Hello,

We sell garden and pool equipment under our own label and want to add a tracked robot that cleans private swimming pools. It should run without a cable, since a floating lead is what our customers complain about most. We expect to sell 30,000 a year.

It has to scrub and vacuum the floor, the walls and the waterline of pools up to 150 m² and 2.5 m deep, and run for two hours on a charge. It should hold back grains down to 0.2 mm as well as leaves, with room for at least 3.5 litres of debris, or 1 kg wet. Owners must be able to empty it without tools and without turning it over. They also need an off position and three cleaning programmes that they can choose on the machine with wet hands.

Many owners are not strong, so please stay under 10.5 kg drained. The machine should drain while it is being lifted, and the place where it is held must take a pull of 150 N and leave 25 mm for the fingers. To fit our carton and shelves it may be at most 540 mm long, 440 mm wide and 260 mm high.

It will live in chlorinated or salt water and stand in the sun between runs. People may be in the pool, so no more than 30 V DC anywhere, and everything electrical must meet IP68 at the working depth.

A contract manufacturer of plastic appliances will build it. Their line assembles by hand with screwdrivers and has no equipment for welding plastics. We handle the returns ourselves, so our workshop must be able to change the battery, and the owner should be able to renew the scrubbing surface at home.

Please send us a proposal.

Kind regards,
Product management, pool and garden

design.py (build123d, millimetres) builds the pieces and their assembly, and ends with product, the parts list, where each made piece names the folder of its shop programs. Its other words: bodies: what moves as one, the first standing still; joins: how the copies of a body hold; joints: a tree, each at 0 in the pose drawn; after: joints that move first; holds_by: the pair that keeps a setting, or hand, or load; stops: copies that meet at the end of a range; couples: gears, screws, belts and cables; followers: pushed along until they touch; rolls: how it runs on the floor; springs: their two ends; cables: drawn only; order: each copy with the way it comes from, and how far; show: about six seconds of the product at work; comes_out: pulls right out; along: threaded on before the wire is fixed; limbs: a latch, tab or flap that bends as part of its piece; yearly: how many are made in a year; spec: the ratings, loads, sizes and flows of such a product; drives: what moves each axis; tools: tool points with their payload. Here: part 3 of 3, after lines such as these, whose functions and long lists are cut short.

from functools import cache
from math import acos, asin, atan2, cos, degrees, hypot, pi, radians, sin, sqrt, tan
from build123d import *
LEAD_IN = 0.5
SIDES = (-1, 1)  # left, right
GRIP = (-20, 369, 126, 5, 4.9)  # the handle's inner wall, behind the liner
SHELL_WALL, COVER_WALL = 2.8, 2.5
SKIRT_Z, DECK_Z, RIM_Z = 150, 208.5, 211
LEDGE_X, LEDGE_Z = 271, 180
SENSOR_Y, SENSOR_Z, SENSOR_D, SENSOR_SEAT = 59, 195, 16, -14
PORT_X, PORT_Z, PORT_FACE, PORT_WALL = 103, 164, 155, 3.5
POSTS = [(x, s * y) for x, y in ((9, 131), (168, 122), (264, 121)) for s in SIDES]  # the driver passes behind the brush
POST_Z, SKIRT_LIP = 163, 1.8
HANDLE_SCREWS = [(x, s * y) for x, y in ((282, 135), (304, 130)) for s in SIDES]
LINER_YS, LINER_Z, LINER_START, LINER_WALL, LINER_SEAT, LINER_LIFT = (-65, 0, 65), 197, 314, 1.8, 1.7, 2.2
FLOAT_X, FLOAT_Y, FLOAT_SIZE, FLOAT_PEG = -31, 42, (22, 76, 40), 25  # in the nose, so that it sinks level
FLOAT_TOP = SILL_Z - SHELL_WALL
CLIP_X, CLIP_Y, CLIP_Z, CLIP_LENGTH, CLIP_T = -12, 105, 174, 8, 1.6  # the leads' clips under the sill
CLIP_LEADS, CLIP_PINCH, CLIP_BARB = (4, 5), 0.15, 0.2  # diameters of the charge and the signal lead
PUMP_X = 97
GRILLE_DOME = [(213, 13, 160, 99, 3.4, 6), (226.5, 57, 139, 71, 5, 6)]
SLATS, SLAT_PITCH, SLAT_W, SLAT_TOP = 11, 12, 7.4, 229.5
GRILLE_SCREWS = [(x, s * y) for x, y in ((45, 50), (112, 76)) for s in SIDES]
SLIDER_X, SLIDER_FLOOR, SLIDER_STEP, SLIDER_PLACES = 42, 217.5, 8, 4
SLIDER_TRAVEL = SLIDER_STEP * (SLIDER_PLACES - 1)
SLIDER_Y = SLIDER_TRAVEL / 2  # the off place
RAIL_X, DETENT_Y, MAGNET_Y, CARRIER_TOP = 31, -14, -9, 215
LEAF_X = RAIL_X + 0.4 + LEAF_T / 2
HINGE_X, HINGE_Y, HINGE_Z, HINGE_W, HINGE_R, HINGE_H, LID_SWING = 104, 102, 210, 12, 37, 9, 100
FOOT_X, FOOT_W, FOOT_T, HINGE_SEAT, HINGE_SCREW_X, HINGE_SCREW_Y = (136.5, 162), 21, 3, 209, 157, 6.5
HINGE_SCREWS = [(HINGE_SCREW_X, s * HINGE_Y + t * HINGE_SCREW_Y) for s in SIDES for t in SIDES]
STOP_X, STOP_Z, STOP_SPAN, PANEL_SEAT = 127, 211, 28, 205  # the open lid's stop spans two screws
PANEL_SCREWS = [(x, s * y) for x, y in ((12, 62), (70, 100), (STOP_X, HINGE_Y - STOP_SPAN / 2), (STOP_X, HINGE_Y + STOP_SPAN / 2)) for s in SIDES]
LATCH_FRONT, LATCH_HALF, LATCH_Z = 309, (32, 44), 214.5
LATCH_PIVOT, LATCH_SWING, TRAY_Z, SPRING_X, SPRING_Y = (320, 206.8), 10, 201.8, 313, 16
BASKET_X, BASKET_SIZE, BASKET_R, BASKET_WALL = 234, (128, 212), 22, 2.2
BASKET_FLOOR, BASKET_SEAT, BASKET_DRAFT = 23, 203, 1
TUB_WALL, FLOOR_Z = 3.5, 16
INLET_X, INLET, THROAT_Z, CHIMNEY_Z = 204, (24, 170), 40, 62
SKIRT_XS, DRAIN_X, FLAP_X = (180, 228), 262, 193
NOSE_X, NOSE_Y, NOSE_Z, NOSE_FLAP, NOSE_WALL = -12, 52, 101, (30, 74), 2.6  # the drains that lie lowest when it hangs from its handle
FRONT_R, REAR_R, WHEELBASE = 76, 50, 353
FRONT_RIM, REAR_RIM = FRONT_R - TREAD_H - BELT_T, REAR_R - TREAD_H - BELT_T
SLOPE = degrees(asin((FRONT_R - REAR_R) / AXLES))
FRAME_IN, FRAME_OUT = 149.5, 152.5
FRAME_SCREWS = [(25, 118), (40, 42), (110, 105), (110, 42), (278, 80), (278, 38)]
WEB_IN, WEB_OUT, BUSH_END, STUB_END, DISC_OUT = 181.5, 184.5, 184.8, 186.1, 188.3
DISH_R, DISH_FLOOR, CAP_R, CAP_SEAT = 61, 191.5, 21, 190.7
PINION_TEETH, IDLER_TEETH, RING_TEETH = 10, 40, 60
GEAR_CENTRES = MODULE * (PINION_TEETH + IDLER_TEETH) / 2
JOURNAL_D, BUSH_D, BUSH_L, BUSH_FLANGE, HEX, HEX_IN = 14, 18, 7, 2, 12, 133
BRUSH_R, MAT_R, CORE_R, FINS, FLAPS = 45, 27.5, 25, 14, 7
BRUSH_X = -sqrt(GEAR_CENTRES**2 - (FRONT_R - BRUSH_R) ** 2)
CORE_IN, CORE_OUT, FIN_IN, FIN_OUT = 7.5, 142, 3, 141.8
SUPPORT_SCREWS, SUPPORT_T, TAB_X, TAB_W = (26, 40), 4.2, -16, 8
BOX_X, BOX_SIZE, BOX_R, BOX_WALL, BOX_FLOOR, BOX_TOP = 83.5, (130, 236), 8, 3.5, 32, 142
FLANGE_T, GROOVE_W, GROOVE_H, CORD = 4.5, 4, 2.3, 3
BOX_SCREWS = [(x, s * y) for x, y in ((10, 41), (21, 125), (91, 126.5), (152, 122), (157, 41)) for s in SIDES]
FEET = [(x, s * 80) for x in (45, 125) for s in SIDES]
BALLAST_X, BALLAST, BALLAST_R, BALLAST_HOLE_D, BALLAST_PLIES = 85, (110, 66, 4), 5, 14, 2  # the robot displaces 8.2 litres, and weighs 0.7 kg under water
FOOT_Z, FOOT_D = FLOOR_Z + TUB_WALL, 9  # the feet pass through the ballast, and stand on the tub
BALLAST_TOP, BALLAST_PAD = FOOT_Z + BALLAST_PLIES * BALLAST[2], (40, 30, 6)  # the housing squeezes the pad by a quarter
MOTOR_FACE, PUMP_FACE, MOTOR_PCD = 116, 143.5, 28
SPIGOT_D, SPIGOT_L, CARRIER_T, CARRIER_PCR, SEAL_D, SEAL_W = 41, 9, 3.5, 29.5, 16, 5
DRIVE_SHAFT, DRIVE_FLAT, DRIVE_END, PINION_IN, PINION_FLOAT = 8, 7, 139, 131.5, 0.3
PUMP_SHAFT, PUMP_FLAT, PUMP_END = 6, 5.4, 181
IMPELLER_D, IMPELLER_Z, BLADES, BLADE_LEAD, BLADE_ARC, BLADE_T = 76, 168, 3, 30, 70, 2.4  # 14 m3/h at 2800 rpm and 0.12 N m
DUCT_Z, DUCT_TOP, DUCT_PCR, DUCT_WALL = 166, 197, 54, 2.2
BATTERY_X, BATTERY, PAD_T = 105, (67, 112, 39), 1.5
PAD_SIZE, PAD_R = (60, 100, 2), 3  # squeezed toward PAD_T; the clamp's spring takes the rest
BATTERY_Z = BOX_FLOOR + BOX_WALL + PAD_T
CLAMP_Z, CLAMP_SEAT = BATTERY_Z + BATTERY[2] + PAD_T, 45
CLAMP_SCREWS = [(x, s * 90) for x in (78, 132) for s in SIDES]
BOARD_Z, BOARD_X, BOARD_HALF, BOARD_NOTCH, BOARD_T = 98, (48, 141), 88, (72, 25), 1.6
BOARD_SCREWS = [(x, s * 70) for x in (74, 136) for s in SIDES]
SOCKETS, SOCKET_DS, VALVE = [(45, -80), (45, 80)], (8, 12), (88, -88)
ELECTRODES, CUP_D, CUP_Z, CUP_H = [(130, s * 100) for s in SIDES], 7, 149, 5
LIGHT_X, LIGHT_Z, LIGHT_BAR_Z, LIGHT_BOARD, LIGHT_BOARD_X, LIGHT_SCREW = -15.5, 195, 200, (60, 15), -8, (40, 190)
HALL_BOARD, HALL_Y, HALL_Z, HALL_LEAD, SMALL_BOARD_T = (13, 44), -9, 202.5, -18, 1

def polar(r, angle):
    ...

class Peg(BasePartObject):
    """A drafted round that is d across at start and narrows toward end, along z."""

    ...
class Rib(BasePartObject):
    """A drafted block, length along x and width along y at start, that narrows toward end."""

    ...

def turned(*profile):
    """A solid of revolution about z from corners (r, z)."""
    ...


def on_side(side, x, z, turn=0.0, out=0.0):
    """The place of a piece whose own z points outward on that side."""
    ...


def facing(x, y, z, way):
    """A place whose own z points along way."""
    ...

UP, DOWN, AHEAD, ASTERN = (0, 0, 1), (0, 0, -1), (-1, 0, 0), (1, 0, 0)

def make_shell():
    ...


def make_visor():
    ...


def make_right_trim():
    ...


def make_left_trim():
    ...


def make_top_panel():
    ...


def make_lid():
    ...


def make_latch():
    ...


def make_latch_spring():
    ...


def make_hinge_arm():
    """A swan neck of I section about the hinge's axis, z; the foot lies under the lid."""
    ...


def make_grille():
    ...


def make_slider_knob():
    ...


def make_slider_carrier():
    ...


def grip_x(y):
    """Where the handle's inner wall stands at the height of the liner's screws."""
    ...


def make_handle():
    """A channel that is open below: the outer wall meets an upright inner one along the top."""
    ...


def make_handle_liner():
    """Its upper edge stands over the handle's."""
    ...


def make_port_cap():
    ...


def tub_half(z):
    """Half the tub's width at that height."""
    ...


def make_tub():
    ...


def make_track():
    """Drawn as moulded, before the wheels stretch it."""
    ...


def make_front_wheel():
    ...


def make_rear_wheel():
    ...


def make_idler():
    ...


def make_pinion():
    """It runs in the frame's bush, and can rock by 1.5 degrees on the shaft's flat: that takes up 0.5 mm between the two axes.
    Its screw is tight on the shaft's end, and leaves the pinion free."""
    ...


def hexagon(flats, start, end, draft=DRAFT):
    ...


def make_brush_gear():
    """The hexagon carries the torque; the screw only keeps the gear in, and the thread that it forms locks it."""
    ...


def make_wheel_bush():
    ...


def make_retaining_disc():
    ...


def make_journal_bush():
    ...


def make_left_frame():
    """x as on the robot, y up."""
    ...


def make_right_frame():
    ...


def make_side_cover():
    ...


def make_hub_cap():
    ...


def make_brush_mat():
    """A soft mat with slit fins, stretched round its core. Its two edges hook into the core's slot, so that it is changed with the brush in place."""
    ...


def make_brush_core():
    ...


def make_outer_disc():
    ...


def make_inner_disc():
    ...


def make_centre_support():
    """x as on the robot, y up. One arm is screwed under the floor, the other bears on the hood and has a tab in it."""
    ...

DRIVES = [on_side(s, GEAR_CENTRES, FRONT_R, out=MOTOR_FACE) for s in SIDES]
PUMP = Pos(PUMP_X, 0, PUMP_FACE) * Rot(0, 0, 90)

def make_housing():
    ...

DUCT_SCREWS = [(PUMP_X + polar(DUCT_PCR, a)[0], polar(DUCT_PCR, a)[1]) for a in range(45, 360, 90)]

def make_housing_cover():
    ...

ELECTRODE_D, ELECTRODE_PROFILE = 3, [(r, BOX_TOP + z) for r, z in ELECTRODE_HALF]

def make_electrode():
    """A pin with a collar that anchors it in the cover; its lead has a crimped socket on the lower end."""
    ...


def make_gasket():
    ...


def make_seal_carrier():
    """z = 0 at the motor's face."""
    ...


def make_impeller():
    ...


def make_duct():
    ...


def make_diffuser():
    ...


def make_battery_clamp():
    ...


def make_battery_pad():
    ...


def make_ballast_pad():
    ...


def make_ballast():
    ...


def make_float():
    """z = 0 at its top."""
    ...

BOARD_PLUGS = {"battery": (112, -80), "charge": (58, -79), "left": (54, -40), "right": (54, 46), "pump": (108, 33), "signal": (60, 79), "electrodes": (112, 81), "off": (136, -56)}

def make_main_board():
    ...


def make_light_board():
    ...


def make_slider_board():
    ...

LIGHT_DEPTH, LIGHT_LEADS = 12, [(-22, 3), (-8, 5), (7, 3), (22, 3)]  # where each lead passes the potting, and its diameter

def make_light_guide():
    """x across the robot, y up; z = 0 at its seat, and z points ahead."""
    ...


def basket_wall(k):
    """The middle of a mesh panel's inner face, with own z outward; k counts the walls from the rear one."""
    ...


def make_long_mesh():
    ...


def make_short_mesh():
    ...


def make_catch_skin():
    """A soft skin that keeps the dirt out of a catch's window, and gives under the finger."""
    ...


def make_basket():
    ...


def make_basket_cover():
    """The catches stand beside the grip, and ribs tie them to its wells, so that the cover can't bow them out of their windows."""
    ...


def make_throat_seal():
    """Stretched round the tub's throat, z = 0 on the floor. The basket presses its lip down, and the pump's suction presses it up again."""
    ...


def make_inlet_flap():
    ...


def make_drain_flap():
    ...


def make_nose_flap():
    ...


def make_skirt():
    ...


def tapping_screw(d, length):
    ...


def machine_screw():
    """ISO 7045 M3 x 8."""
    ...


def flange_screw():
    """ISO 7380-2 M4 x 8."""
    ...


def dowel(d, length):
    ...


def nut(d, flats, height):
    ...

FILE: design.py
def motor_case(d, length, shaft, split):
    """z = 0 at the face, with its pilot and four M3."""
    with BuildPart() as case:
        add(turned((0, -length), (d / 2 - 1.5, -length), (d / 2, 1.5 - length), (d / 2, -split - 1), (d / 2 - 0.6, -split), (d / 2, 1 - split), (d / 2, -0.5), (d / 2 - 0.5, 0), (6, 0), (6, 2), (0, 2)))
        Peg(shaft + 0.06, 2, -20, draft=0, mode=Mode.SUBTRACT)
        with PolarLocations(MOTOR_PCD / 2, 4, 45):
            Peg(3, 0, -6, draft=0, mode=Mode.SUBTRACT)
    return case.part


def motor_shaft(d, flat, end, seat, screw):
    with BuildPart() as shaft:
        Peg(d, -19.9, end, draft=0)
        chamfer(shaft.edges().group_by(Axis.Z)[-1], LEAD_IN)
        with Locations((flat, 0)):
            Rib(d, d, end, seat - 0.5, draft=0, mode=Mode.SUBTRACT)
        Peg(screw, end, end - 9, draft=0, mode=Mode.SUBTRACT)
    return shaft.part


def lip_seal(shaft):
    r, rim = shaft / 2, SEAL_D / 2 + 0.15  # ISO 6194 allowance on a rubber rim
    return turned((r + 0.5, 0), (rim, 0), (rim, SEAL_W), (rim - 1, SEAL_W), (rim - 1, 1.2), (r + 1.6, 1.2), (r + 1.6, 4.2), (r + 0.6, 4.2), (r - 0.15, 3.2), (r + 0.5, 2))


def make_battery():
    with BuildPart() as pack:
        Box(*BATTERY, align=(Align.CENTER, Align.CENTER, Align.MIN))
        fillet(pack.edges().filter_by(Axis.X), 8)
    return pack.part


def make_sensor():
    """z = 0 where its flange bears; it looks along z."""
    return turned((0, -4), (9.5, -4), (9.5, 0), (SENSOR_D / 2 - 0.1, 0), (SENSOR_D / 2 - 0.1, 10), (6.5, 10), (6, 9), (0, 9))


def make_charging_port():
    with BuildPart() as port:
        add(turned((0, -17), (5, -17), (6, -12), (8, -12), (8, 0), (11, 0), (11, 1.5), (8, 1.5), (8, 3.8), (8.9, 3.8), (8.9, 4.2), (8, 4.9), (8, 11), (5.5, 11), (5.5, 3), (0, 3)))
        with GridLocations(4.5, 0, 2, 1):
            Peg(1.5, 3, 9, draft=0)
        with Locations((0, 5.5)):
            Rib(2, 2, 3, 11, draft=0)
    return port.part


def panel_socket(d):
    """An M8 or M12 socket; z = 0 where its flange bears."""
    with BuildPart() as socket:
        Peg(d, 0, -12, draft=0)
        add(hexagon(d + 4, 0, 3, 0))
        Peg(d - 1, 3, 12, draft=0)
        Peg(d - 4, 12, 4, draft=0, mode=Mode.SUBTRACT)
    return socket.part


def make_relief_valve():
    with BuildPart() as valve:
        Peg(12, 0, -10, draft=0)
        add(hexagon(16, 0, 3, 0))
        Peg(14, 3, 8, draft=0)
    return valve.part


def make_electrode_potting():
    with BuildPart() as resin:
        Peg(CUP_D, CUP_Z + CUP_H, CUP_Z)
        Peg(ELECTRODE_D, CUP_Z + CUP_H, CUP_Z, draft=0, mode=Mode.SUBTRACT)
    return resin.part


PLUG_Z, CHARGE_PLUG = 23, (10, 32)


def make_charge_plug():
    """A straight M8 plug, slim enough to pass the port's hole and nut."""
    d, top = CHARGE_PLUG
    return turned((3.5, 3), (d / 2, 3), (d / 2, 14), (d / 2 - 0.5, 14), (d / 2 - 0.5, top - 8), (3, top), (0, top), (0, 12), (3.5, 12))


def make_signal_plug():
    """An angled M12 plug; its lead leaves along +x."""
    with BuildPart() as plug:
        Peg(15, 3, 15, draft=0)
        Peg(13, 15, PLUG_Z + 6, draft=0)
        with Locations(facing(0, 0, PLUG_Z, ASTERN)):
            Peg(11, 0, 18, draft=4)
        Peg(11, 3, 12, draft=0, mode=Mode.SUBTRACT)
    return plug.part


def potting(length, width, depth, leads, draft):
    """Resin that closes a well behind its board."""
    with BuildPart() as resin:
        Rib(length, width, 0, -depth, draft=-draft)
        for x, y, d in leads:
            with Locations((x, y)):
                Peg(d + 0.1, 0, -depth, draft=0, mode=Mode.SUBTRACT)
    return resin.part


# Places


def meshed(angle, turn, teeth, other):
    """The turn of a wheel with other teeth that meshes, from the direction angle, with one that stands at turn."""
    return angle + 180 + (angle - turn) * teeth / other + 180 / other


BRUSH_ANGLE = degrees(atan2(BRUSH_R - FRONT_R, BRUSH_X))
BRUSH_TURN = BRUSH_ANGLE + (360 - (BRUSH_ANGLE + SLOPE) * RING_TEETH) / PINION_TEETH
IDLER_TURN = meshed(BRUSH_ANGLE + 180, BRUSH_TURN, PINION_TEETH, IDLER_TEETH)
PINION_TURN = meshed(0, IDLER_TURN, IDLER_TEETH, PINION_TEETH)

FRONTS = [on_side(s, 0, FRONT_R, -SLOPE) for s in SIDES]
REARS = [on_side(s, WHEELBASE, REAR_R, -SLOPE) for s in SIDES]
BRUSHES = [on_side(s, BRUSH_X, BRUSH_R, BRUSH_TURN) for s in SIDES]
PINIONS = [on_side(s, GEAR_CENTRES, FRONT_R, PINION_TURN) for s in SIDES]
CARRIERS = [*DRIVES, PUMP]
HINGES = [on_side(-1, HINGE_X, HINGE_Z, out=-s * HINGE_Y) for s in SIDES]
SLIDER, BASKET = Pos(SLIDER_X, SLIDER_Y), Pos(BASKET_X, 0)
PORT = on_side(-1, PORT_X, PORT_Z, -50, PORT_FACE)
LIGHT = Plane((LIGHT_X, 0, LIGHT_Z), (0, -1, 0), AHEAD).location
LIGHT_BACK = LIGHT * Pos(0, 0, LIGHT_X - LIGHT_BOARD_X)
HALL = Pos(SLIDER_X, HALL_Y, HALL_Z - 1)
COVER_TOP = BOX_TOP + BOX_WALL
FLIP = Rot(180, 0, 0)


def up(z):
    return Pos(0, 0, z)


def from_below(spots, z):
    return [facing(x, y, z, DOWN) for x, y in spots]


def from_above(spots, z):
    return [Pos(x, y, z) for x, y in spots]

if __name__ == "__main__":
    track, front_wheel, rear_wheel, idler, pinion, brush_gear = make_track(), make_front_wheel(), make_rear_wheel(), make_idler(), make_pinion(), make_brush_gear()
    wheel_bush, journal_bush, retaining_disc, side_cover, hub_cap = make_wheel_bush(), make_journal_bush(), make_retaining_disc(), make_side_cover(), make_hub_cap()
    brush_mat, brush_core, outer_disc, inner_disc = make_brush_mat(), make_brush_core(), make_outer_disc(), make_inner_disc()
    seal_carrier, electrode, battery_pad, ballast, foam, skirt = make_seal_carrier(), make_electrode(), make_battery_pad(), make_ballast(), make_float(), make_skirt()
    hinge_arm, long_mesh, short_mesh, sensor = make_hinge_arm(), make_long_mesh(), make_short_mesh(), make_sensor()
    nose_flap, ballast_pad, electrode_potting, catch_skin = make_nose_flap(), make_ballast_pad(), make_electrode_potting(), make_catch_skin()
    gearmotor, drive_shaft = motor_case(36, 82, DRIVE_SHAFT, 42), motor_shaft(DRIVE_SHAFT, DRIVE_FLAT, DRIVE_END - MOTOR_FACE, PINION_IN - MOTOR_FACE, 4)
    drive_seal, pump_seal, o_ring, socket_nut = lip_seal(DRIVE_SHAFT), lip_seal(PUMP_SHAFT), Torus(SPIGOT_D / 2 + 1, 1), nut(12, 18, 6)
    large, middle, small, grille_screw, light_screw = (tapping_screw(*size) for size in ((4.2, 16), (3.5, 13), (2.9, 9.5), (2.9, 13), (2.9, 16)))
    m3, m4, hinge_pin, latch_pin = machine_screw(), flange_screw(), dowel(4, 20), dowel(3, 10)

    assembly = Compound(children=[
        Location() * make_tub(),  # Tub-1
        on_side(-1, 0, 0) * make_left_frame(),  # Left frame-1
        on_side(1, 0, 0) * make_right_frame(),  # Right frame-1
        *[on_side(s, x, z, out=tub_half(z - 4) - TUB_WALL) * FLIP * large for s in SIDES for x, z in FRAME_SCREWS],  # Frame screw
        *[Pos(x, 0, FLOOR_Z) * Rot(0, 0, turn) * skirt for x, turn in zip(SKIRT_XS, (180, 0))],  # Skirt
        Pos(DRAIN_X, 0, FLOOR_Z) * make_drain_flap(),  # Drain flap-1
        *[Pos(NOSE_X, s * NOSE_Y, NOSE_Z) * Rot(0, 0, 180) * nose_flap for s in SIDES],  # Nose flap
        Pos(INLET_X, 0, FOOT_Z) * make_throat_seal(),  # Throat seal-1
        *[Pos(BALLAST_X, s * FEET[1][1], FOOT_Z + k * BALLAST[2]) * ballast for k in range(BALLAST_PLIES) for s in SIDES],  # Ballast
        *[Pos(BALLAST_X, s * FEET[1][1], BALLAST_TOP) * ballast_pad for s in SIDES],  # Ballast pad

        Location() * make_housing(),  # Housing-1
        *[place * large for place in from_below(FEET, FLOOR_Z)],  # Housing screw
        Pos(BOX_X, 0, BOX_TOP - GROOVE_H + CORD / 2) * make_gasket(),  # Gasket-1
        Location() * make_housing_cover(),  # Housing cover-1
        *[place * middle for place in from_above(BOX_SCREWS, COVER_TOP)],  # Cover screw
        *[Pos(x, y) * electrode for x, y in ELECTRODES],  # Electrode
        *[Pos(x, y) * electrode_potting for x, y in ELECTRODES],  # Electrode potting
        *[place * seal_carrier for place in CARRIERS],  # Seal carrier
        *[place * up(SPIGOT_L - 1.5) * o_ring for place in CARRIERS],  # O-ring
        *[place * up(CARRIER_T + k * SEAL_W) * drive_seal for place in DRIVES for k in range(2)],  # Drive seal
        *[PUMP * up(CARRIER_T + k * SEAL_W) * pump_seal for k in range(2)],  # Pump seal
        *[place * Pos(*polar(CARRIER_PCR, a), SPIGOT_L + 3) * small for place in CARRIERS for a in range(0, 360, 120)],  # Carrier screw
        *[place * Pos(*polar(MOTOR_PCD / 2, a), CARRIER_T) * m3 for place in CARRIERS for a in range(45, 360, 90)],  # Motor screw
        *[place * gearmotor for place in DRIVES],  # Gearmotor
        *[place * up(MOTOR_FACE) * drive_shaft for place in PINIONS],  # Gearmotor shaft
        PUMP * motor_case(42, 60, PUMP_SHAFT, 8),  # Pump motor-1
        PUMP * motor_shaft(PUMP_SHAFT, PUMP_FLAT, PUMP_END - PUMP_FACE, IMPELLER_Z - PUMP_FACE, 3),  # Pump rotor-1
        PUMP * up(-PUMP_FACE) * make_impeller(),  # Impeller-1
        Pos(PUMP_X, 0, PUMP_END + 2.5) * m3,  # Impeller screw-1
        Pos(PUMP_X, 0) * make_duct(),  # Duct-1
        *[place * small for place in from_above(DUCT_SCREWS, DUCT_Z + 2.5)],  # Duct screw
        *[Pos(BATTERY_X, 0, z) * battery_pad for z in (BATTERY_Z - PAD_T, CLAMP_Z - PAD_SIZE[2])],  # Battery pad
        Pos(BATTERY_X, 0, BATTERY_Z) * make_battery(),  # Battery-1
        Location() * make_battery_clamp(),  # Battery clamp-1
        *[place * small for place in from_above(CLAMP_SCREWS, CLAMP_SEAT + 2.2)],  # Clamp screw
        up(BOARD_Z) * make_main_board(),  # Main board-1
        *[place * small for place in from_above(BOARD_SCREWS, BOARD_Z + BOARD_T)],  # Board screw
        Pos(*SOCKETS[0], COVER_TOP) * panel_socket(SOCKET_DS[0]),  # Charge socket-1
        Pos(*SOCKETS[1], COVER_TOP) * panel_socket(SOCKET_DS[1]),  # Signal socket-1
        Pos(*VALVE, COVER_TOP) * make_relief_valve(),  # Relief valve-1
        *[place * socket_nut for place in from_below([SOCKETS[1], VALVE], BOX_TOP)],  # Socket nut
        facing(*SOCKETS[0], BOX_TOP, DOWN) * nut(8, 13, 4),  # Charge nut-1
        Pos(*SOCKETS[0], COVER_TOP) * make_charge_plug(),  # Charge plug-1
        Pos(*SOCKETS[1], COVER_TOP) * Rot(0, 0, 180) * make_signal_plug(),  # Signal plug-1

        Location() * make_shell(),  # Shell-1
        *[place * large for place in from_below(POSTS, POST_Z - TUB_WALL)],  # Shell screw
        Location() * make_visor(),  # Visor-1
        Location() * make_left_trim(),  # Left trim-1
        Location() * make_right_trim(),  # Right trim-1
        *[facing(SENSOR_SEAT, s * SENSOR_Y, SENSOR_Z, AHEAD) * sensor for s in SIDES],  # Sensor
        LIGHT * make_light_guide(),  # Light guide-1
        LIGHT_BACK * make_light_board(),  # Light board-1
        LIGHT_BACK * potting(LIGHT_BOARD[0] + 0.25, LIGHT_BOARD[1] + 0.25, 4, [(x, 0, d) for x, d in LIGHT_LEADS], 0.6),  # Light potting-1
        *[facing(LIGHT_X + 2, s * LIGHT_SCREW[0], LIGHT_SCREW[1], ASTERN) * light_screw for s in SIDES],  # Visor screw
        HALL * make_slider_board(),  # Slider board-1
        HALL * potting(HALL_BOARD[0] + 0.6, HALL_BOARD[1] + 0.6, 3, [(0, HALL_LEAD, 3)], 1),  # Slider potting-1
        PORT * make_charging_port(),  # Charging port-1
        PORT * up(-PORT_WALL) * FLIP * nut(16, 19, 3),  # Port nut-1
        PORT * up(1.5) * make_port_cap(),  # Port cap-1
        *[Pos(FLOAT_X, s * FLOAT_Y, FLOAT_TOP) * foam for s in SIDES],  # Float
        Location() * make_handle(),  # Handle-1
        *[place * middle for place in from_below(HANDLE_SCREWS, LEDGE_Z - SHELL_WALL)],  # Handle screw
        Location() * make_handle_liner(),  # Handle liner-1
        *[facing(grip_x(y) - LINER_SEAT, y, LINER_Z, AHEAD) * small for y in LINER_YS],  # Liner screw
        Pos(PUMP_X, 0) * make_diffuser(),  # Diffuser-1
        Location() * make_grille(),  # Grille-1
        *[place * grille_screw for place in from_below(GRILLE_SCREWS, DECK_Z - SHELL_WALL)],  # Grille screw
        SLIDER * make_slider_knob(),  # Slider knob-1
        SLIDER * make_slider_carrier(),  # Slider carrier-1
        SLIDER * Pos(0, MAGNET_Y, DECK_Z + 0.4) * Peg(6, 0, 3, draft=0),  # Magnet-1
        SLIDER * facing(0, 0, CARRIER_TOP - 3.2, DOWN) * tapping_screw(2.2, 9.5),  # Slider screw-1
        Location() * make_top_panel(),  # Top panel-1
        *[place * small for place in from_below(PANEL_SCREWS, PANEL_SEAT - COVER_WALL)],  # Panel screw
        Location() * make_lid(),  # Lid-1
        *[place * hinge_arm for place in HINGES],  # Hinge arm
        *[place * up(-10) * hinge_pin for place in HINGES],  # Hinge pin
        *[place * small for place in from_below(HINGE_SCREWS, HINGE_SEAT - FOOT_T)],  # Hinge screw
        Location() * make_latch(),  # Latch-1
        *[on_side(s, *LATCH_PIVOT, out=35.5) * latch_pin for s in SIDES],  # Latch pin
        Pos(SPRING_X, SPRING_Y, TRAY_Z) * make_latch_spring(),  # Latch spring-1

        BASKET * make_basket(),  # Basket-1
        *[BASKET * basket_wall(k) * long_mesh for k in (0, 2)],  # Long mesh
        *[BASKET * basket_wall(k) * short_mesh for k in (1, 3)],  # Short mesh
        *[BASKET * Rot(0, 0, turn) * catch_skin for turn in (0, 180)],  # Catch skin
        facing(FLAP_X, 0, CHIMNEY_Z, DOWN) * make_inlet_flap(),  # Inlet flap-1
        BASKET * make_basket_cover(),  # Basket cover-1

        on_side(-1, 0, 0) * make_centre_support(),  # Centre support-1
        *[place * middle for place in from_below([(x, 0) for x in SUPPORT_SCREWS], FLOOR_Z - 3.5)],  # Support screw
        *[place * brush_core for place in BRUSHES],  # Brush core
        *[place * brush_mat for place in BRUSHES],  # Brush mat
        *[place * outer_disc for place in BRUSHES],  # Outer disc
        *[place * inner_disc for place in BRUSHES],  # Inner disc
        *[place * up(CORE_IN - 3) * FLIP * journal_bush for place in BRUSHES],  # Journal bush
        *[on_side(s, x, z, out=FRAME_OUT) * journal_bush for x, z in ((BRUSH_X, BRUSH_R), (GEAR_CENTRES, FRONT_R)) for s in SIDES],  # Journal bush
        *[place * brush_gear for place in BRUSHES],  # Brush gear
        *[place * up(HEX_IN + 3) * middle for place in BRUSHES],  # Brush screw
        *[place * pinion for place in PINIONS],  # Pinion
        *[place * up(DRIVE_END) * m4 for place in PINIONS],  # Pinion screw
        *[on_side(s, 0, FRONT_R, IDLER_TURN) * idler for s in SIDES],  # Idler
        *[place * wheel_bush for place in FRONTS + REARS],  # Wheel bush
        *[place * front_wheel for place in FRONTS],  # Front wheel
        *[place * rear_wheel for place in REARS],  # Rear wheel
        *[place * retaining_disc for place in FRONTS + REARS],  # Retaining disc
        *[place * track for place in FRONTS],  # Track
        *[place * side_cover for place in FRONTS],  # Side cover
        *[place * up(CAP_SEAT) * large for place in FRONTS],  # Front hub screw
        *[place * up(STUB_END - 3.8) * FLIP * middle for place in REARS],  # Rear hub screw
        *[place * hub_cap for place in FRONTS],  # Hub cap
    ])


def copies(name, first, last=None):
    """Name-1 to Name-first, or Name-first to Name-last."""
    return [f"{name}-{k}" for k in (range(first, last + 1) if last else range(1, first + 1))]


def made(material, finish, *names, **more):
    return {name: {"folder": name.lower().replace(" ", "_"), "material": material, "finish": finish, **more} for name in names}


def bought(article, *names, **more):
    return {name: {"bought": article, **more} for name in names}


def thread(male, d, pitch, start, end, at=(0, 0)):
    return {"male": male, "d": d, "pitch": pitch, "from": [*at, start], "to": [*at, end]}


def put(names, way=None, travel=40, **more):
    return {"put": [names] if isinstance(names, str) else names, **({"from": list(way), "travel": travel} if way else {}), **more}


def hinge(name, x, z, on="frame", y=0, **more):
    return {"name": name, "type": "hinge", "on": on, "moves": name, "at": [x, y, z], "axis": [0, -1, 0], **more}


def lead(d, finish, *points):
    """A cable on the frame, through points (x, y, z, direction)."""
    return {"d": d, "finish": finish, "through": [["frame", list(p[:3]), list(p[3])] for p in points]}


WHITE, GREY, BLUE, BLACK, NATURAL = "#f3f4f5 plastic", "#3f4146 plastic", "#1583dc plastic", "#0c0d10 plastic", "#e9e4d4 plastic"
STEEL = {"material": "stainless steel 316", "finish": "stainless steel"}
FACE_THREADS = [thread(False, 3, 0.5, 0, -6, polar(MOTOR_PCD / 2, a)) for a in range(45, 360, 90)]
GEARMOTOR = "brushless DC motor 36 mm 24 V 12 W with planetary gearbox 30:1, 170 rpm, with Hall sensors"
PUMP_MOTOR = "brushless motor 42 mm 24 V 35 W, 2800 rpm, on two ball bearings, with Hall sensors"
HANDS = [(1, "left", -1), (2, "right", 1)]  # copy number, name, side
LEFT, RIGHT = (0, -1, 0), (0, 1, 0)


def motor_group(k, motor, way):
    """A motor on its seal carrier; way points out of the housing."""
    back, seals = [-v for v in way], copies("Drive seal", 2 * k - 1, 2 * k) if k < 3 else copies("Pump seal", 2)
    return {"group": f"motor {k}", "steps": [put(f"Seal carrier-{k}"), *[put(seal, way, 15) for seal in seals], put(f"O-ring-{k}", back, 12), put(motor, back),
                                             put(copies("Motor screw", 4 * k - 3, 4 * k), way, 20)]}


def brush_group(k, side):
    out, back = (0, side, 0), (0, -side, 0)
    return {"group": f"brush {k}", "steps": [put(f"Brush core-{k}"), put(f"Outer disc-{k}", out, 30), put(f"Inner disc-{k}", back, 20), put(f"Journal bush-{k}", back, 15),
                                             put(f"Brush mat-{k}", in_place="wound")]}


def track_steps(k, side):
    """The two wheels go onto their axles with the track round them."""
    out = (0, side, 0)
    wheels = {"group": f"track {k}", "steps": [put(f"Track-{k}"), put([f"Front wheel-{k}", f"Rear wheel-{k}"], out, 45)]}
    names = [[f"Journal bush-{k + 2}", f"Journal bush-{k + 4}"], [f"Wheel bush-{k}", f"Wheel bush-{k + 2}"], f"Pinion-{k}", f"Pinion screw-{k}", f"Brush gear-{k}", f"Brush screw-{k}", f"Idler-{k}",
             f"@track {k}", [f"Retaining disc-{k}", f"Retaining disc-{k + 2}"], f"Side cover-{k}", f"Front hub screw-{k}"]
    return [wheels, *[put(name, out, 70) for name in names], put(f"Rear hub screw-{k}", (0, -side, 0), 70), put(f"Hub cap-{k}", out, 15)]


def plugged(name, dy=0):
    """A cable's end in one of the main board's plugs."""
    x, y = BOARD_PLUGS[name]
    return (x, y + dy, BOARD_Z + BOARD_T + 9, DOWN), (x, y + dy, BOARD_Z + BOARD_T, DOWN)


def potted(k):
    """A cable's end on the light board."""
    return [(x, -LIGHT_LEADS[k][0], LIGHT_Z, AHEAD) for x in (LIGHT_BOARD_X + 6, LIGHT_BOARD_X)]


def clipped(side):
    """A cable's way up out of the nose and through its clip under the sill."""
    y, front, bend = side * CLIP_Y, CLIP_X - CLIP_LENGTH / 2, 18
    return (front - bend, y, CLIP_Z - bend, UP), (front, y, CLIP_Z, ASTERN), (front + CLIP_LENGTH, y, CLIP_Z, ASTERN)


RUN = radians(240) * FRONT_RIM  # four turns of the brushes

product = {
    "name": "Cordless tracked pool cleaner",
    "yearly": 30000,
    "pieces": {
        **made("ABS", GREY, "Tub", "Brush core", "Battery clamp", "Duct"),
        **made("ASA", WHITE, "Shell", "Top panel", "Lid", "Grille", "Handle", "Side cover", "Hub cap"),
        **made("ASA", BLUE, "Handle liner", "Left trim", "Right trim", "Diffuser"),
        **made("PC", BLACK, "Visor"),
        **made("PC", "clear", "Light guide"),
        **made("acetal (POM)", GREY, "Front wheel", "Rear wheel"),
        **made("acetal (POM)", NATURAL, "Idler", "Journal bush", "Slider carrier"),
        **made("acetal (POM)", WHITE, "Slider knob"),
        **made("acetal (POM)", BLUE, "Latch"),
        **made("PBT-GF30", NATURAL, "Pinion", "Brush gear", "Retaining disc"),  # what runs under water is of grades that don't swell
        **made("HDPE", NATURAL, "Wheel bush"),
        **made("PP-GF30", GREY, "Left frame", "Right frame", "Centre support", "Hinge arm", "Impeller"),
        **made("PBT-GF30 V0", BLACK, "Housing", "Housing cover", "Seal carrier"),
        **made("PP", BLUE, "Outer disc", "Inner disc"),
        **made("PP", WHITE, "Basket", "Basket cover"),
        **made("fabric", "white fabric", "Long mesh", "Short mesh"),  # woven polyester with 180 micron openings, drawn as a plain sheet
        **made("rubber EPDM", "#5b5d63 rubber", "Drain flap", "Nose flap"),
        **made("TPU", "#5b5d63 rubber", "Track"),
        **made("TPE", "#474b55 rubber", "Brush mat", "Skirt", "Catch skin"),
        **made("TPE", "black rubber", "Port cap"),
        **made("silicone", "#c9ced2 rubber", "Gasket", "Inlet flap", "Throat seal"),
        **made("foam", "grey foam", "Float", "Battery pad", "Ballast pad"),  # with closed cells
        **made("stainless steel 316", "stainless steel", "Ballast", "Electrode"),
        **made("stainless steel 304", "stainless steel", "Latch spring"),
        **made("FR4", "green", "Main board", "Light board", "Slider board"),
        **bought("TAPPING 4.2x16", "Frame screw", "Shell screw", "Front hub screw", "Housing screw", **STEEL),
        **bought("TAPPING 3.5x13", "Cover screw", "Handle screw", "Support screw", "Brush screw", "Rear hub screw", **STEEL),
        **bought("TAPPING 2.9x9.5", "Carrier screw", "Duct screw", "Clamp screw", "Board screw", "Liner screw", "Panel screw", "Hinge screw", **STEEL),
        **bought("TAPPING 2.9x13", "Grille screw", **STEEL),
        **bought("TAPPING 2.9x16", "Visor screw", **STEEL),
        **bought("TAPPING 2.2x9.5", "Slider screw", **STEEL),
        **bought("ISO7045 M3x8", "Impeller screw", **STEEL),
        **bought("flanged button head screw ISO 7380-2 M4x8", "Pinion screw", threads=[thread(True, 4, 0.7, 0, -8)], **STEEL),
        **bought("self-sealing pan head screw M3x8 with O-ring under the head and locking patch", "Motor screw", threads=[thread(True, 3, 0.5, 0, -8)], **STEEL),
        **bought("ISO2338 4x20", "Hinge pin", **STEEL),
        **bought("half-length grooved pin ISO 8745 3x10", "Latch pin", **STEEL),
        **bought("ISO4035 M12x1", "Socket nut", **STEEL),
        **bought("ISO4035 M8x1", "Charge nut", **STEEL),
        **bought("MAGNET 6x3", "Magnet"),  # epoxy coated
        **bought("ORING 41x2", "O-ring", material="rubber EPDM"),
        **bought("rotary shaft lip seal 8 x 16 x 5 FKM", "Drive seal", material="rubber FKM", finish="black rubber", grams=1.5),
        **bought("rotary shaft lip seal 6 x 16 x 5 FKM", "Pump seal", material="rubber FKM", finish="black rubber", grams=1.5),
        **bought(GEARMOTOR, "Gearmotor", finish="stainless steel", grams=385, threads=FACE_THREADS),
        **bought(GEARMOTOR, "Gearmotor shaft", grams=17, threads=[thread(False, 4, 0.7, DRIVE_END - MOTOR_FACE, DRIVE_END - MOTOR_FACE - 9)], **STEEL),
        **bought(PUMP_MOTOR, "Pump motor", finish="black anodised aluminium", grams=440, threads=FACE_THREADS),
        **bought(PUMP_MOTOR, "Pump rotor", grams=12, threads=[thread(False, 3, 0.5, PUMP_END - PUMP_FACE, PUMP_END - PUMP_FACE - 9)], **STEEL),
        **bought("lithium-ion battery pack 6S2P 18650, 22.2 V 7000 mAh, with thermistor, and protection board that cuts charging outside 0 to 45 C", "Battery", finish="#2456b0 plastic", grams=660),
        **bought("potted ultrasonic distance sensor 16 mm, 5 V, IP68", "Sensor", finish=BLACK, material="PBT-GF30", grams=8),
        **bought("panel socket M16, two pins, keyed, 30 V 5 A, IP68, with gasket, tether bead and moulded lead", "Charging port", finish=BLACK, material="PA6-GF30", grams=9, threads=[thread(True, 16, 1, 0, -12)]),
        **bought("slim panel nut M16x1", "Port nut", finish=BLACK, material="PA6-GF30", grams=1, threads=[thread(False, 16, 1, 0, 3)]),
        **bought("panel socket M8, 3 pins, 4 A, IP68, with O-ring", "Charge socket", grams=7, threads=[thread(True, 8, 1, 0, -12)], **STEEL),
        **bought("panel socket M12 A-coded, 12 pins, IP68, with O-ring", "Signal socket", grams=14, threads=[thread(True, 12, 1, 0, -12)], **STEEL),
        **bought("one-way pressure relief valve M12x1, opens at 0.35 bar, IP68, with O-ring", "Relief valve", finish=BLACK, material="PBT-GF30", grams=4, threads=[thread(True, 12, 1, 0, -10)]),
        **bought("straight plug M8, 3 pins, 4 A, IP68, moulded on the port's lead", "Charge plug", finish=BLACK, material="PA6", grams=8),
        **bought("angled plug M12 A-coded, 12 pins, IP68, moulded on its lead", "Signal plug", finish=BLACK, material="PA6", grams=16),
        **bought("polyurethane potting resin", "Light potting", "Slider potting", "Electrode potting", finish=BLACK, material="resin"),
    },
    "bodies": {
        "frame": ["Tub-1"],
        **{f"{hand} {name}": [f"{piece}-{k}" for piece in pieces] for k, hand, _ in HANDS for name, pieces in (
            ("wheel", ["Front wheel"]), ("rear wheel", ["Rear wheel"]), ("idler", ["Idler"]), ("pinion", ["Gearmotor shaft", "Pinion", "Pinion screw"]),
            ("brush", ["Brush gear", "Brush screw", "Outer disc", "Brush core", "Brush mat", "Inner disc", "Journal bush"]))},
        "impeller": ["Pump rotor-1", "Impeller-1", "Impeller screw-1"],
        "lid": ["Lid-1", *copies("Hinge arm", 2), *copies("Hinge pin", 2), *copies("Hinge screw", 4), *copies("Latch pin", 2), "Latch spring-1"],  # the hinge pins are free to turn, and are shut in by their saddles
        "latch": ["Latch-1"],
        "slider": ["Slider knob-1", "Slider carrier-1", "Magnet-1", "Slider screw-1"],
        "basket": ["Basket-1", *copies("Long mesh", 2), *copies("Short mesh", 2), *copies("Catch skin", 2), "Inlet flap-1", "Basket cover-1"],
    },
    "joins": [
        *[[name, "Tub-1", "snap"] for name in ("Skirt-1", "Skirt-2", "Drain flap-1", *copies("Nose flap", 2))],
        ["Throat seal-1", "Tub-1", "press"],
        *[[name, "Housing cover-1", "overmould"] for name in copies("Electrode", 2)],
        *[[seal, f"Seal carrier-{k // 2 + 1}", "press"] for k, seal in enumerate(copies("Drive seal", 4) + copies("Pump seal", 2))],
        *[[f"{name} plug-1", f"{name} socket-1", "press"] for name in ("Charge", "Signal")],  # each is drawn onto its seal by its coupling nut
        *[[name, "Visor-1", "glue"] for name in ("Left trim-1", "Right trim-1", *copies("Sensor", 2))],
        ["Light potting-1", "Light guide-1", "glue"], ["Light potting-1", "Light board-1", "glue"],
        ["Slider potting-1", "Shell-1", "glue"], ["Slider potting-1", "Slider board-1", "glue"],
        ["Battery pad-1", "Housing-1", "glue"], ["Battery pad-2", "Battery clamp-1", "glue"],
        ["Port cap-1", "Charging port-1", "press"],  # and its tether's ring snaps behind the port's bead
        ["Magnet-1", "Slider carrier-1", "press"],  # the deck shuts it in
        ["Impeller screw-1", "Pump rotor-1", "glue"], *[[f"Pinion screw-{k}", f"Gearmotor shaft-{k}", "glue"] for k, _, _ in HANDS],  # thread locker
        *[[name, "Basket-1", "overmould"] for name in copies("Long mesh", 2) + copies("Short mesh", 2) + copies("Catch skin", 2)],
        ["Inlet flap-1", "Basket-1", "snap"], ["Basket cover-1", "Basket-1", "snap"],
        *[join for k, _, _ in HANDS for join in (
            [f"Float-{k}", "Shell-1", "press"], [f"Latch pin-{k}", "Lid-1", "press"], [f"Hub cap-{k}", f"Side cover-{k}", "snap"],
            [f"Ballast pad-{k}", f"Ballast-{k + 2}", "glue"], *[[f"Electrode potting-{k}", name, "glue"] for name in (f"Electrode-{k}", "Housing cover-1")],
            *[[f"{name}-{k}", f"Brush core-{k}", "press"] for name in ("Outer disc", "Inner disc")], [f"Brush mat-{k}", f"Brush core-{k}", "snap"])],
    ],
    "joints": [
        *[hinge(f"{hand} {name}", x, z, y=side * y) for _, hand, side in HANDS for name, x, z, y in (
            ("wheel", 0, FRONT_R, 175), ("rear wheel", WHEELBASE, REAR_R, 175), ("idler", 0, FRONT_R, 161), ("pinion", GEAR_CENTRES, FRONT_R, 149), ("brush", BRUSH_X, BRUSH_R, 75))],
        {"name": "impeller", "type": "hinge", "on": "frame", "moves": "impeller", "at": [PUMP_X, 0, PUMP_FACE], "axis": [0, 0, -1]},
        hinge("lid", HINGE_X, HINGE_Z, range=[0, LID_SWING], after={"latch": LATCH_SWING}, holds_by="hand"),
        hinge("latch", *LATCH_PIVOT, on="lid", range=[0, LATCH_SWING]),
        {"name": "slider", "type": "slide", "on": "frame", "moves": "slider", "at": [SLIDER_X, SLIDER_Y, SLIDER_FLOOR], "axis": LEFT, "range": [0, SLIDER_TRAVEL], "holds_by": ["Slider carrier-1", "Shell-1"]},
        {"name": "basket", "type": "slide", "on": "frame", "moves": "basket", "at": [BASKET_X, 0, BASKET_SEAT], "axis": UP, "range": [0, 200], "comes_out": True, "holds_by": "hand",
         "after": {"latch": LATCH_SWING, "lid": LID_SWING}},
    ],
    "stops": [
        {"joint": "lid", "at": 0, "between": ["Lid-1", "Shell-1"]}, {"joint": "lid", "at": LID_SWING, "between": ["Hinge arm-1", "Top panel-1"]},
        {"joint": "latch", "at": 0, "between": ["Latch-1", "Lid-1"]}, {"joint": "latch", "at": LATCH_SWING, "between": ["Latch-1", "Lid-1"]},
        *[{"joint": "slider", "at": at, "between": ["Slider knob-1", "Grille-1"]} for at in (0, SLIDER_TRAVEL)],
        {"joint": "basket", "at": 0, "between": ["Basket-1", "Shell-1"]},
    ],
    "limbs": [
        {"name": "detent", "of": "Slider carrier-1", "box": [[-13, DETENT_Y - 3, DECK_Z], [-7.5, 5, CARRIER_TOP + 1]],
         "at": [LEAF_X, SLIDER_Y + 5, DECK_Z + 2], "axis": UP, "range": [0, 5]},
        {"name": "inlet flap", "of": "Inlet flap-1", "box": [[4, -90, -2], [30, 90, 1]], "at": [FLAP_X + 4, 0, CHIMNEY_Z + 1.5], "axis": LEFT, "range": [0, 70]},
        {"name": "drain flap", "of": "Drain flap-1", "box": [[4, -90, -2], [33, 90, 1]], "at": [DRAIN_X + 4, 0, FLOOR_Z - 1.5], "axis": RIGHT, "range": [0, 25]},  # suction shuts it
        *[{"name": f"{hand} nose flap", "of": f"Nose flap-{k}", "box": [[4, -40, -2], [28, 40, 1]], "at": [NOSE_X - 4, side * NOSE_Y, NOSE_Z - 1.5], "axis": LEFT, "range": [0, 20]} for k, hand, side in HANDS],
    ],
    "followers": [{"joint": "detent", "between": ["detent", "Shell-1"], "toward": -1}],
    "couples": [couple for k, hand, _ in HANDS for couple in (
        {"follows": f"{hand} brush", "drive": f"{hand} wheel", "ratio": RING_TEETH / PINION_TEETH, "between": [f"Brush gear-{k}", f"Front wheel-{k}"]},
        {"follows": f"{hand} idler", "drive": f"{hand} brush", "ratio": -PINION_TEETH / IDLER_TEETH, "between": [f"Idler-{k}", f"Brush gear-{k}"]},
        {"follows": f"{hand} pinion", "drive": f"{hand} idler", "ratio": -IDLER_TEETH / PINION_TEETH, "between": [f"Pinion-{k}", f"Idler-{k}"]},
        {"follows": f"{hand} rear wheel", "drive": f"{hand} wheel", "between": [f"Rear wheel-{k}", f"Front wheel-{k}"], "belt": f"Track-{k}"})],
    "springs": [{"copy": "Latch spring-1", "from": ["lid", [SPRING_X, SPRING_Y, TRAY_Z]], "to": ["latch", [SPRING_X, SPRING_Y, LATCH_Z - 1]]}],
    "rolls": {"along": AHEAD, "wheels": []},
    "drives": [
        *[{"joint": f"{hand} wheel", "by": [f"Gearmotor-{k}", f"Gearmotor shaft-{k}"], "rated": 2.5, "peak": 5, "speed": 170} for k, hand, _ in HANDS],  # 0.55 N m through 6:1, less three meshes' loss; 12.5 m/min
        {"joint": "impeller", "by": ["Pump motor-1", "Pump rotor-1"], "rated": 0.12, "peak": 0.16, "speed": 16800},
    ],
    "tools": [{"on": "Basket-1", "at": [BASKET_X, 0, 80], "payload_kg": 1}],

    # Rails: 22.2 V, 6 A peak, from the battery through the main board's fuse and main switch; 5 V, 1 A, from its step-down converter; 3.3 V, 0.2 A, from its regulator;
    # and 3.3 V, 20 microamps, always on, from a second regulator ahead of the switch, for the slider board and the shut-off flip-flop.
    # Charging: 25.2 V, 2 A, from the port through the charge plug and socket, a blocking diode and the fuse to the battery, whose protection board cuts it when hot or frozen.
    # Each track motor (0.7 A, 1.5 A peak) has a 2.5 A three-phase driver on the main board, the pump motor (1.9 A, 2.5 A peak) an 8 A one; each has one lead for its phases and Hall sensors.
    # The controller pulses the water electrodes through a capacitor; out of the water it stops all three drives.
    # The signal lead brings 5 V to the light board, and takes back the two distance sensors and the slider board.
    # There is no stop button: the slider's off place opens the main switch, which cuts the controller and all three drivers off the battery. A charger also disables the drivers.
    # After its run the controller sets that flip-flop, which holds the main switch open until the slider has been to its off place.
    # The leads under the housing's cover lie in loops, so that they are plugged with the cover lifted.
    # The charge and signal leads lie in loops in the nose, so that they are plugged with the top held 190 mm up; a clip under the sill keeps each out of the impeller's reach.
    # There are no brakes and no fan.
    "cables": [
        lead(4, "red rubber", (112, -BATTERY[1] / 2, BATTERY_Z + 20, LEFT), (112, -88, BATTERY_Z + 20, LEFT), (112, -107, 77, UP), (112, -107, 112, UP), (112, -93.5, 125.5, RIGHT), *plugged("battery")),
        *[lead(4, "black rubber", (44, side * (MOTOR_FACE - 82), FRONT_R, (0, -side, 0)), (36, side * 14, 94, UP), (38, side * 20, 116, (0.2, side * 0.5, 0.8)),
               (47, side * 35, 125, (0.6, side * 0.8, -0.2)), *plugged(hand)) for _, hand, side in HANDS],
        lead(4, "black rubber", (PUMP_X + 10.5, 18.2, 134, RIGHT), (108, 86, 134, RIGHT), (94, 100, 134, AHEAD), (80, 86, 134, LEFT), (80, 52, 134, LEFT), (94, 36, 130, (0.9, -0.2, -0.3)), *plugged("pump")),
        *[lead(4, "black rubber", (*SOCKETS[k], COVER_TOP - 12, DOWN), (45, side * 67, 120, (0, -side, 0)), (60, side * 52, 120, ASTERN), (86, side * 52, 120, ASTERN), (100, side * 66, 121, (0, side, 0)),
               (86, side * 80, 122, AHEAD), (72, side * 79, 122, AHEAD), *plugged(name)) for k, name, side in ((0, "charge", -1), (1, "signal", 1))],
        lead(2, "yellow rubber", (SOCKETS[1][0] - 3.5, SOCKETS[1][1], COVER_TOP - 12, DOWN), (34, 80, 126, AHEAD), (27, 70, 130, LEFT), (27, -20, 133, LEFT), (50, -44, 134, ASTERN), (116, -50, 131, ASTERN),
             *plugged("off")),
        lead(1.5, "yellow rubber", (*ELECTRODES[0], BOX_TOP - 6, DOWN), (140, -88, 128, RIGHT), (140, 20, 132, RIGHT), (118, 50, 118, RIGHT), *plugged("electrodes", -1)),
        lead(1.5, "yellow rubber", (*ELECTRODES[1], BOX_TOP - 6, DOWN), (140, 88, 122, LEFT), (140, 40, 120, LEFT), (132, 32, 120, AHEAD), (124, 40, 120, RIGHT), (120, 76, 122, (-0.4, 0.9, 0)), *plugged("electrodes", 1)),
        lead(CLIP_LEADS[0], "black rubber", (*SOCKETS[0], COVER_TOP + CHARGE_PLUG[1], UP), (29, -84, 193, AHEAD), (0, -92, 164, DOWN), (0, -96, 126, DOWN), (-17, -99, 109, AHEAD), (-34, -102, 126, UP),
             *clipped(-1), (PORT_X - 17, -119, PORT_Z, ASTERN), (PORT_X, 17 - PORT_FACE, PORT_Z, LEFT)),
        lead(CLIP_LEADS[1], "black rubber", (SOCKETS[1][0] - 18, SOCKETS[1][1], COVER_TOP + PLUG_Z, AHEAD), (2, 84, 146, DOWN), (0, 60, 118, LEFT), (-17, 43, 116, AHEAD), (-34, 60, 118, RIGHT),
             (-34, 76, 120, RIGHT), *clipped(1), (10, 87, 176, LEFT), (4, 40, 178, (0.3, -0.95, 0)), (20, 20, 186, (0.1, -0.8, 0.6)), *potted(1)),
        *[lead(3, "black rubber", (SENSOR_SEAT + 4, side * SENSOR_Y, SENSOR_Z, ASTERN), (14, side * 40, SENSOR_Z, (0, -side, 0)), *potted(k)) for k, side in ((3, -1), (0, 1))],
        lead(3, "black rubber", *[(SLIDER_X, HALL_Y + HALL_LEAD, HALL_Z - dz, DOWN) for dz in (1, 6)], (28, -16, 184, (-0.9, 0.4, 0)), *potted(2)),
    ],
    "order": [
        put("Tub-1"),
        put(["Skirt-1", "Skirt-2", "Drain flap-1"], DOWN, 15), put(copies("Nose flap", 2), DOWN, 95), put("Throat seal-1", UP, 150),
        put("Left frame-1", LEFT), put("Right frame-1", RIGHT),
        put(copies("Frame screw", 6), RIGHT, 25), put(copies("Frame screw", 7, 12), LEFT, 25),
        put(copies("Ballast", 2), UP, 160), put(copies("Ballast", 3, 4), UP, 160), put(copies("Ballast pad", 2), UP, 160),
        *[motor_group(k, [f"Gearmotor-{k}", f"Gearmotor shaft-{k}"], (0, side, 0)) for k, _, side in HANDS],
        {"group": "cover", "steps": [
            put("Housing cover-1"), put(copies("Electrode", 2), UP, 25),  # the electrodes stand in the cover's mould
            put(copies("Electrode potting", 2), in_place="poured"),
            {"group": "carrier", "steps": motor_group(3, [], UP)["steps"][:4]}, put("@carrier", UP, 30), put(copies("Carrier screw", 7, 9), UP, 20),
            put(["Pump motor-1", "Pump rotor-1"], DOWN, 60), put(copies("Motor screw", 9, 12), UP, 20),
            put(["Charge socket-1", "Signal socket-1", "Relief valve-1"], UP, 20), put(["Charge nut-1", *copies("Socket nut", 2)], DOWN, 20),
            put("Impeller-1", UP, 25), put("Impeller screw-1", UP, 25), put("Duct-1", UP, 35), put(copies("Duct screw", 4), UP, 40)]},
        {"group": "sealed unit", "steps": [
            put("Housing-1"),
            put("@motor 1", LEFT, 100), put(copies("Carrier screw", 3), LEFT, 20), put("@motor 2", RIGHT, 100), put(copies("Carrier screw", 4, 6), RIGHT, 20),
            *[put(name, UP, 115) for name in ("Battery pad-1", "Battery-1", "Battery pad-2", "Battery clamp-1", copies("Clamp screw", 4), "Main board-1", copies("Board screw", 4), "Gasket-1", "@cover")],
            put(copies("Cover screw", 10), UP, 20)]},
        put("@sealed unit", UP, 150), put(copies("Housing screw", 4), DOWN, 25),
        {"group": "visor", "steps": [put("Visor-1"), put(["Left trim-1", "Right trim-1"], UP, 20)]},
        {"group": "light", "steps": [put("Light guide-1"), put("Light board-1", ASTERN, 15)]},
        {"group": "handle", "steps": [put("Handle-1"), put("Handle liner-1", path=[[-0.4, 0, 0], [0, 0, 45]]), put(copies("Liner screw", 3), AHEAD, 20)]},
        {"group": "basket", "steps": [put("Basket-1"), put("Long mesh-1", AHEAD, 5), put("Long mesh-2", ASTERN, 5), put("Short mesh-1", LEFT, 5), put("Short mesh-2", RIGHT, 5),
                                      put("Catch skin-1", ASTERN, 5), put("Catch skin-2", AHEAD, 5),
                                      put("Inlet flap-1", UP, 160), put("Basket cover-1", UP, 30)]},  # the meshes lie in the basket's mould, and the skins are moulded onto it
        {"group": "shell", "steps": [
            put("Shell-1"), put("@visor", AHEAD, 150), put(copies("Sensor", 2), path=[[12, 0, 0], [0, 0, -60]]), put("@light", ASTERN, 20), put(copies("Visor screw", 2), ASTERN, 25),
            put("Slider board-1", DOWN, 15), put("Slider potting-1", in_place="poured"), put("Light potting-1", in_place="poured"),  # once the boards and sensors, wired together, have passed their test
            put("Charging port-1", LEFT, 25), put("Port nut-1", RIGHT, 20), put("Port cap-1", LEFT, 20),
            put("@handle", UP, 45), put(copies("Handle screw", 4), DOWN, 35), put(copies("Float", 2), DOWN, 55), put("@basket", UP, 200)]},
        {"group": "grille", "steps": [
            {"group": "slider", "steps": [put("Slider carrier-1"), put("Magnet-1", DOWN, 10)]},
            put("Grille-1"), put("Slider knob-1", UP, 20), put("@slider", DOWN, 15), put("Slider screw-1", DOWN, 15)]},
        {"group": "top", "steps": [
            put("Lid-1"), put("Latch spring-1", UP, 20), put("Latch-1", UP, 30), put("Latch pin-1", LEFT, 12), put("Latch pin-2", RIGHT, 12),
            *[{"group": f"hinge {k}", "steps": [put(f"Hinge arm-{k}"), put(f"Hinge pin-{k}", LEFT, 20)]} for k, _, _ in HANDS],
            put("@hinge 1", DOWN, 20), put("@hinge 2", DOWN, 20), put(copies("Hinge screw", 4), DOWN, 20),
            put("@shell", DOWN, 60),
            put("Diffuser-1", UP, 35), put("@grille", UP, 25), put(copies("Grille screw", 4), DOWN, 20), put("Top panel-1", UP, 30), put(copies("Panel screw", 8), DOWN, 20)]},
        put(["Charge plug-1", "Signal plug-1"], UP, 20),  # they hang on the top's leads
        put("@top", UP, 190), put(copies("Shell screw", 6), DOWN, 170),
        *[brush_group(k, side) for k, _, side in HANDS],
        {"group": "brushes", "steps": [put("Centre support-1"), put("@brush 1", LEFT, 20), put("@brush 2", RIGHT, 20)]},
        put("@brushes", DOWN, 100), put(copies("Support screw", 2), DOWN, 20),
        *[step for k, _, side in HANDS for step in track_steps(k, side)],
    ],
    "show": [
        {"move": {"slider": 2 * SLIDER_STEP}, "seconds": 0.5},
        {"light": True, "move": {"roll": RUN, "left wheel": degrees(RUN / FRONT_RIM), "right wheel": degrees(RUN / FRONT_RIM), "impeller": 2880, "inlet flap": 60}, "seconds": 3, "steady": True},
        {"move": {"slider": 0, "latch": LATCH_SWING, "inlet flap": 0}, "seconds": 0.4},
        {"move": {"lid": LID_SWING}, "seconds": 1},
        {"move": {"basket": 190}, "seconds": 1.2},
    ],
    "spec": {
        "size": [None, 395, None], "grams": 9300,
        "volts": 22.2, "watts": 55, "ip": 68, "run_hours": 2,  # IP68 holds for the sealed unit and the potted parts; the body floods
        "loads": [{"on": "Handle-1", "newtons": 150, "way": ASTERN, "at": [GRIP[1], 0, LINER_Z]}],  # it hangs from the handle while it drains
        "flows": [{"of": "water", "bar": 0.05, "in": [INLET_X, 0, FLOOR_Z + 2], "out": [PUMP_X, SLAT_PITCH / 2, GRILLE_DOME[1][0]], "open": {"inlet flap": 60}, "bore": 4}],  # the grille's slots are its narrowest place
    },
}
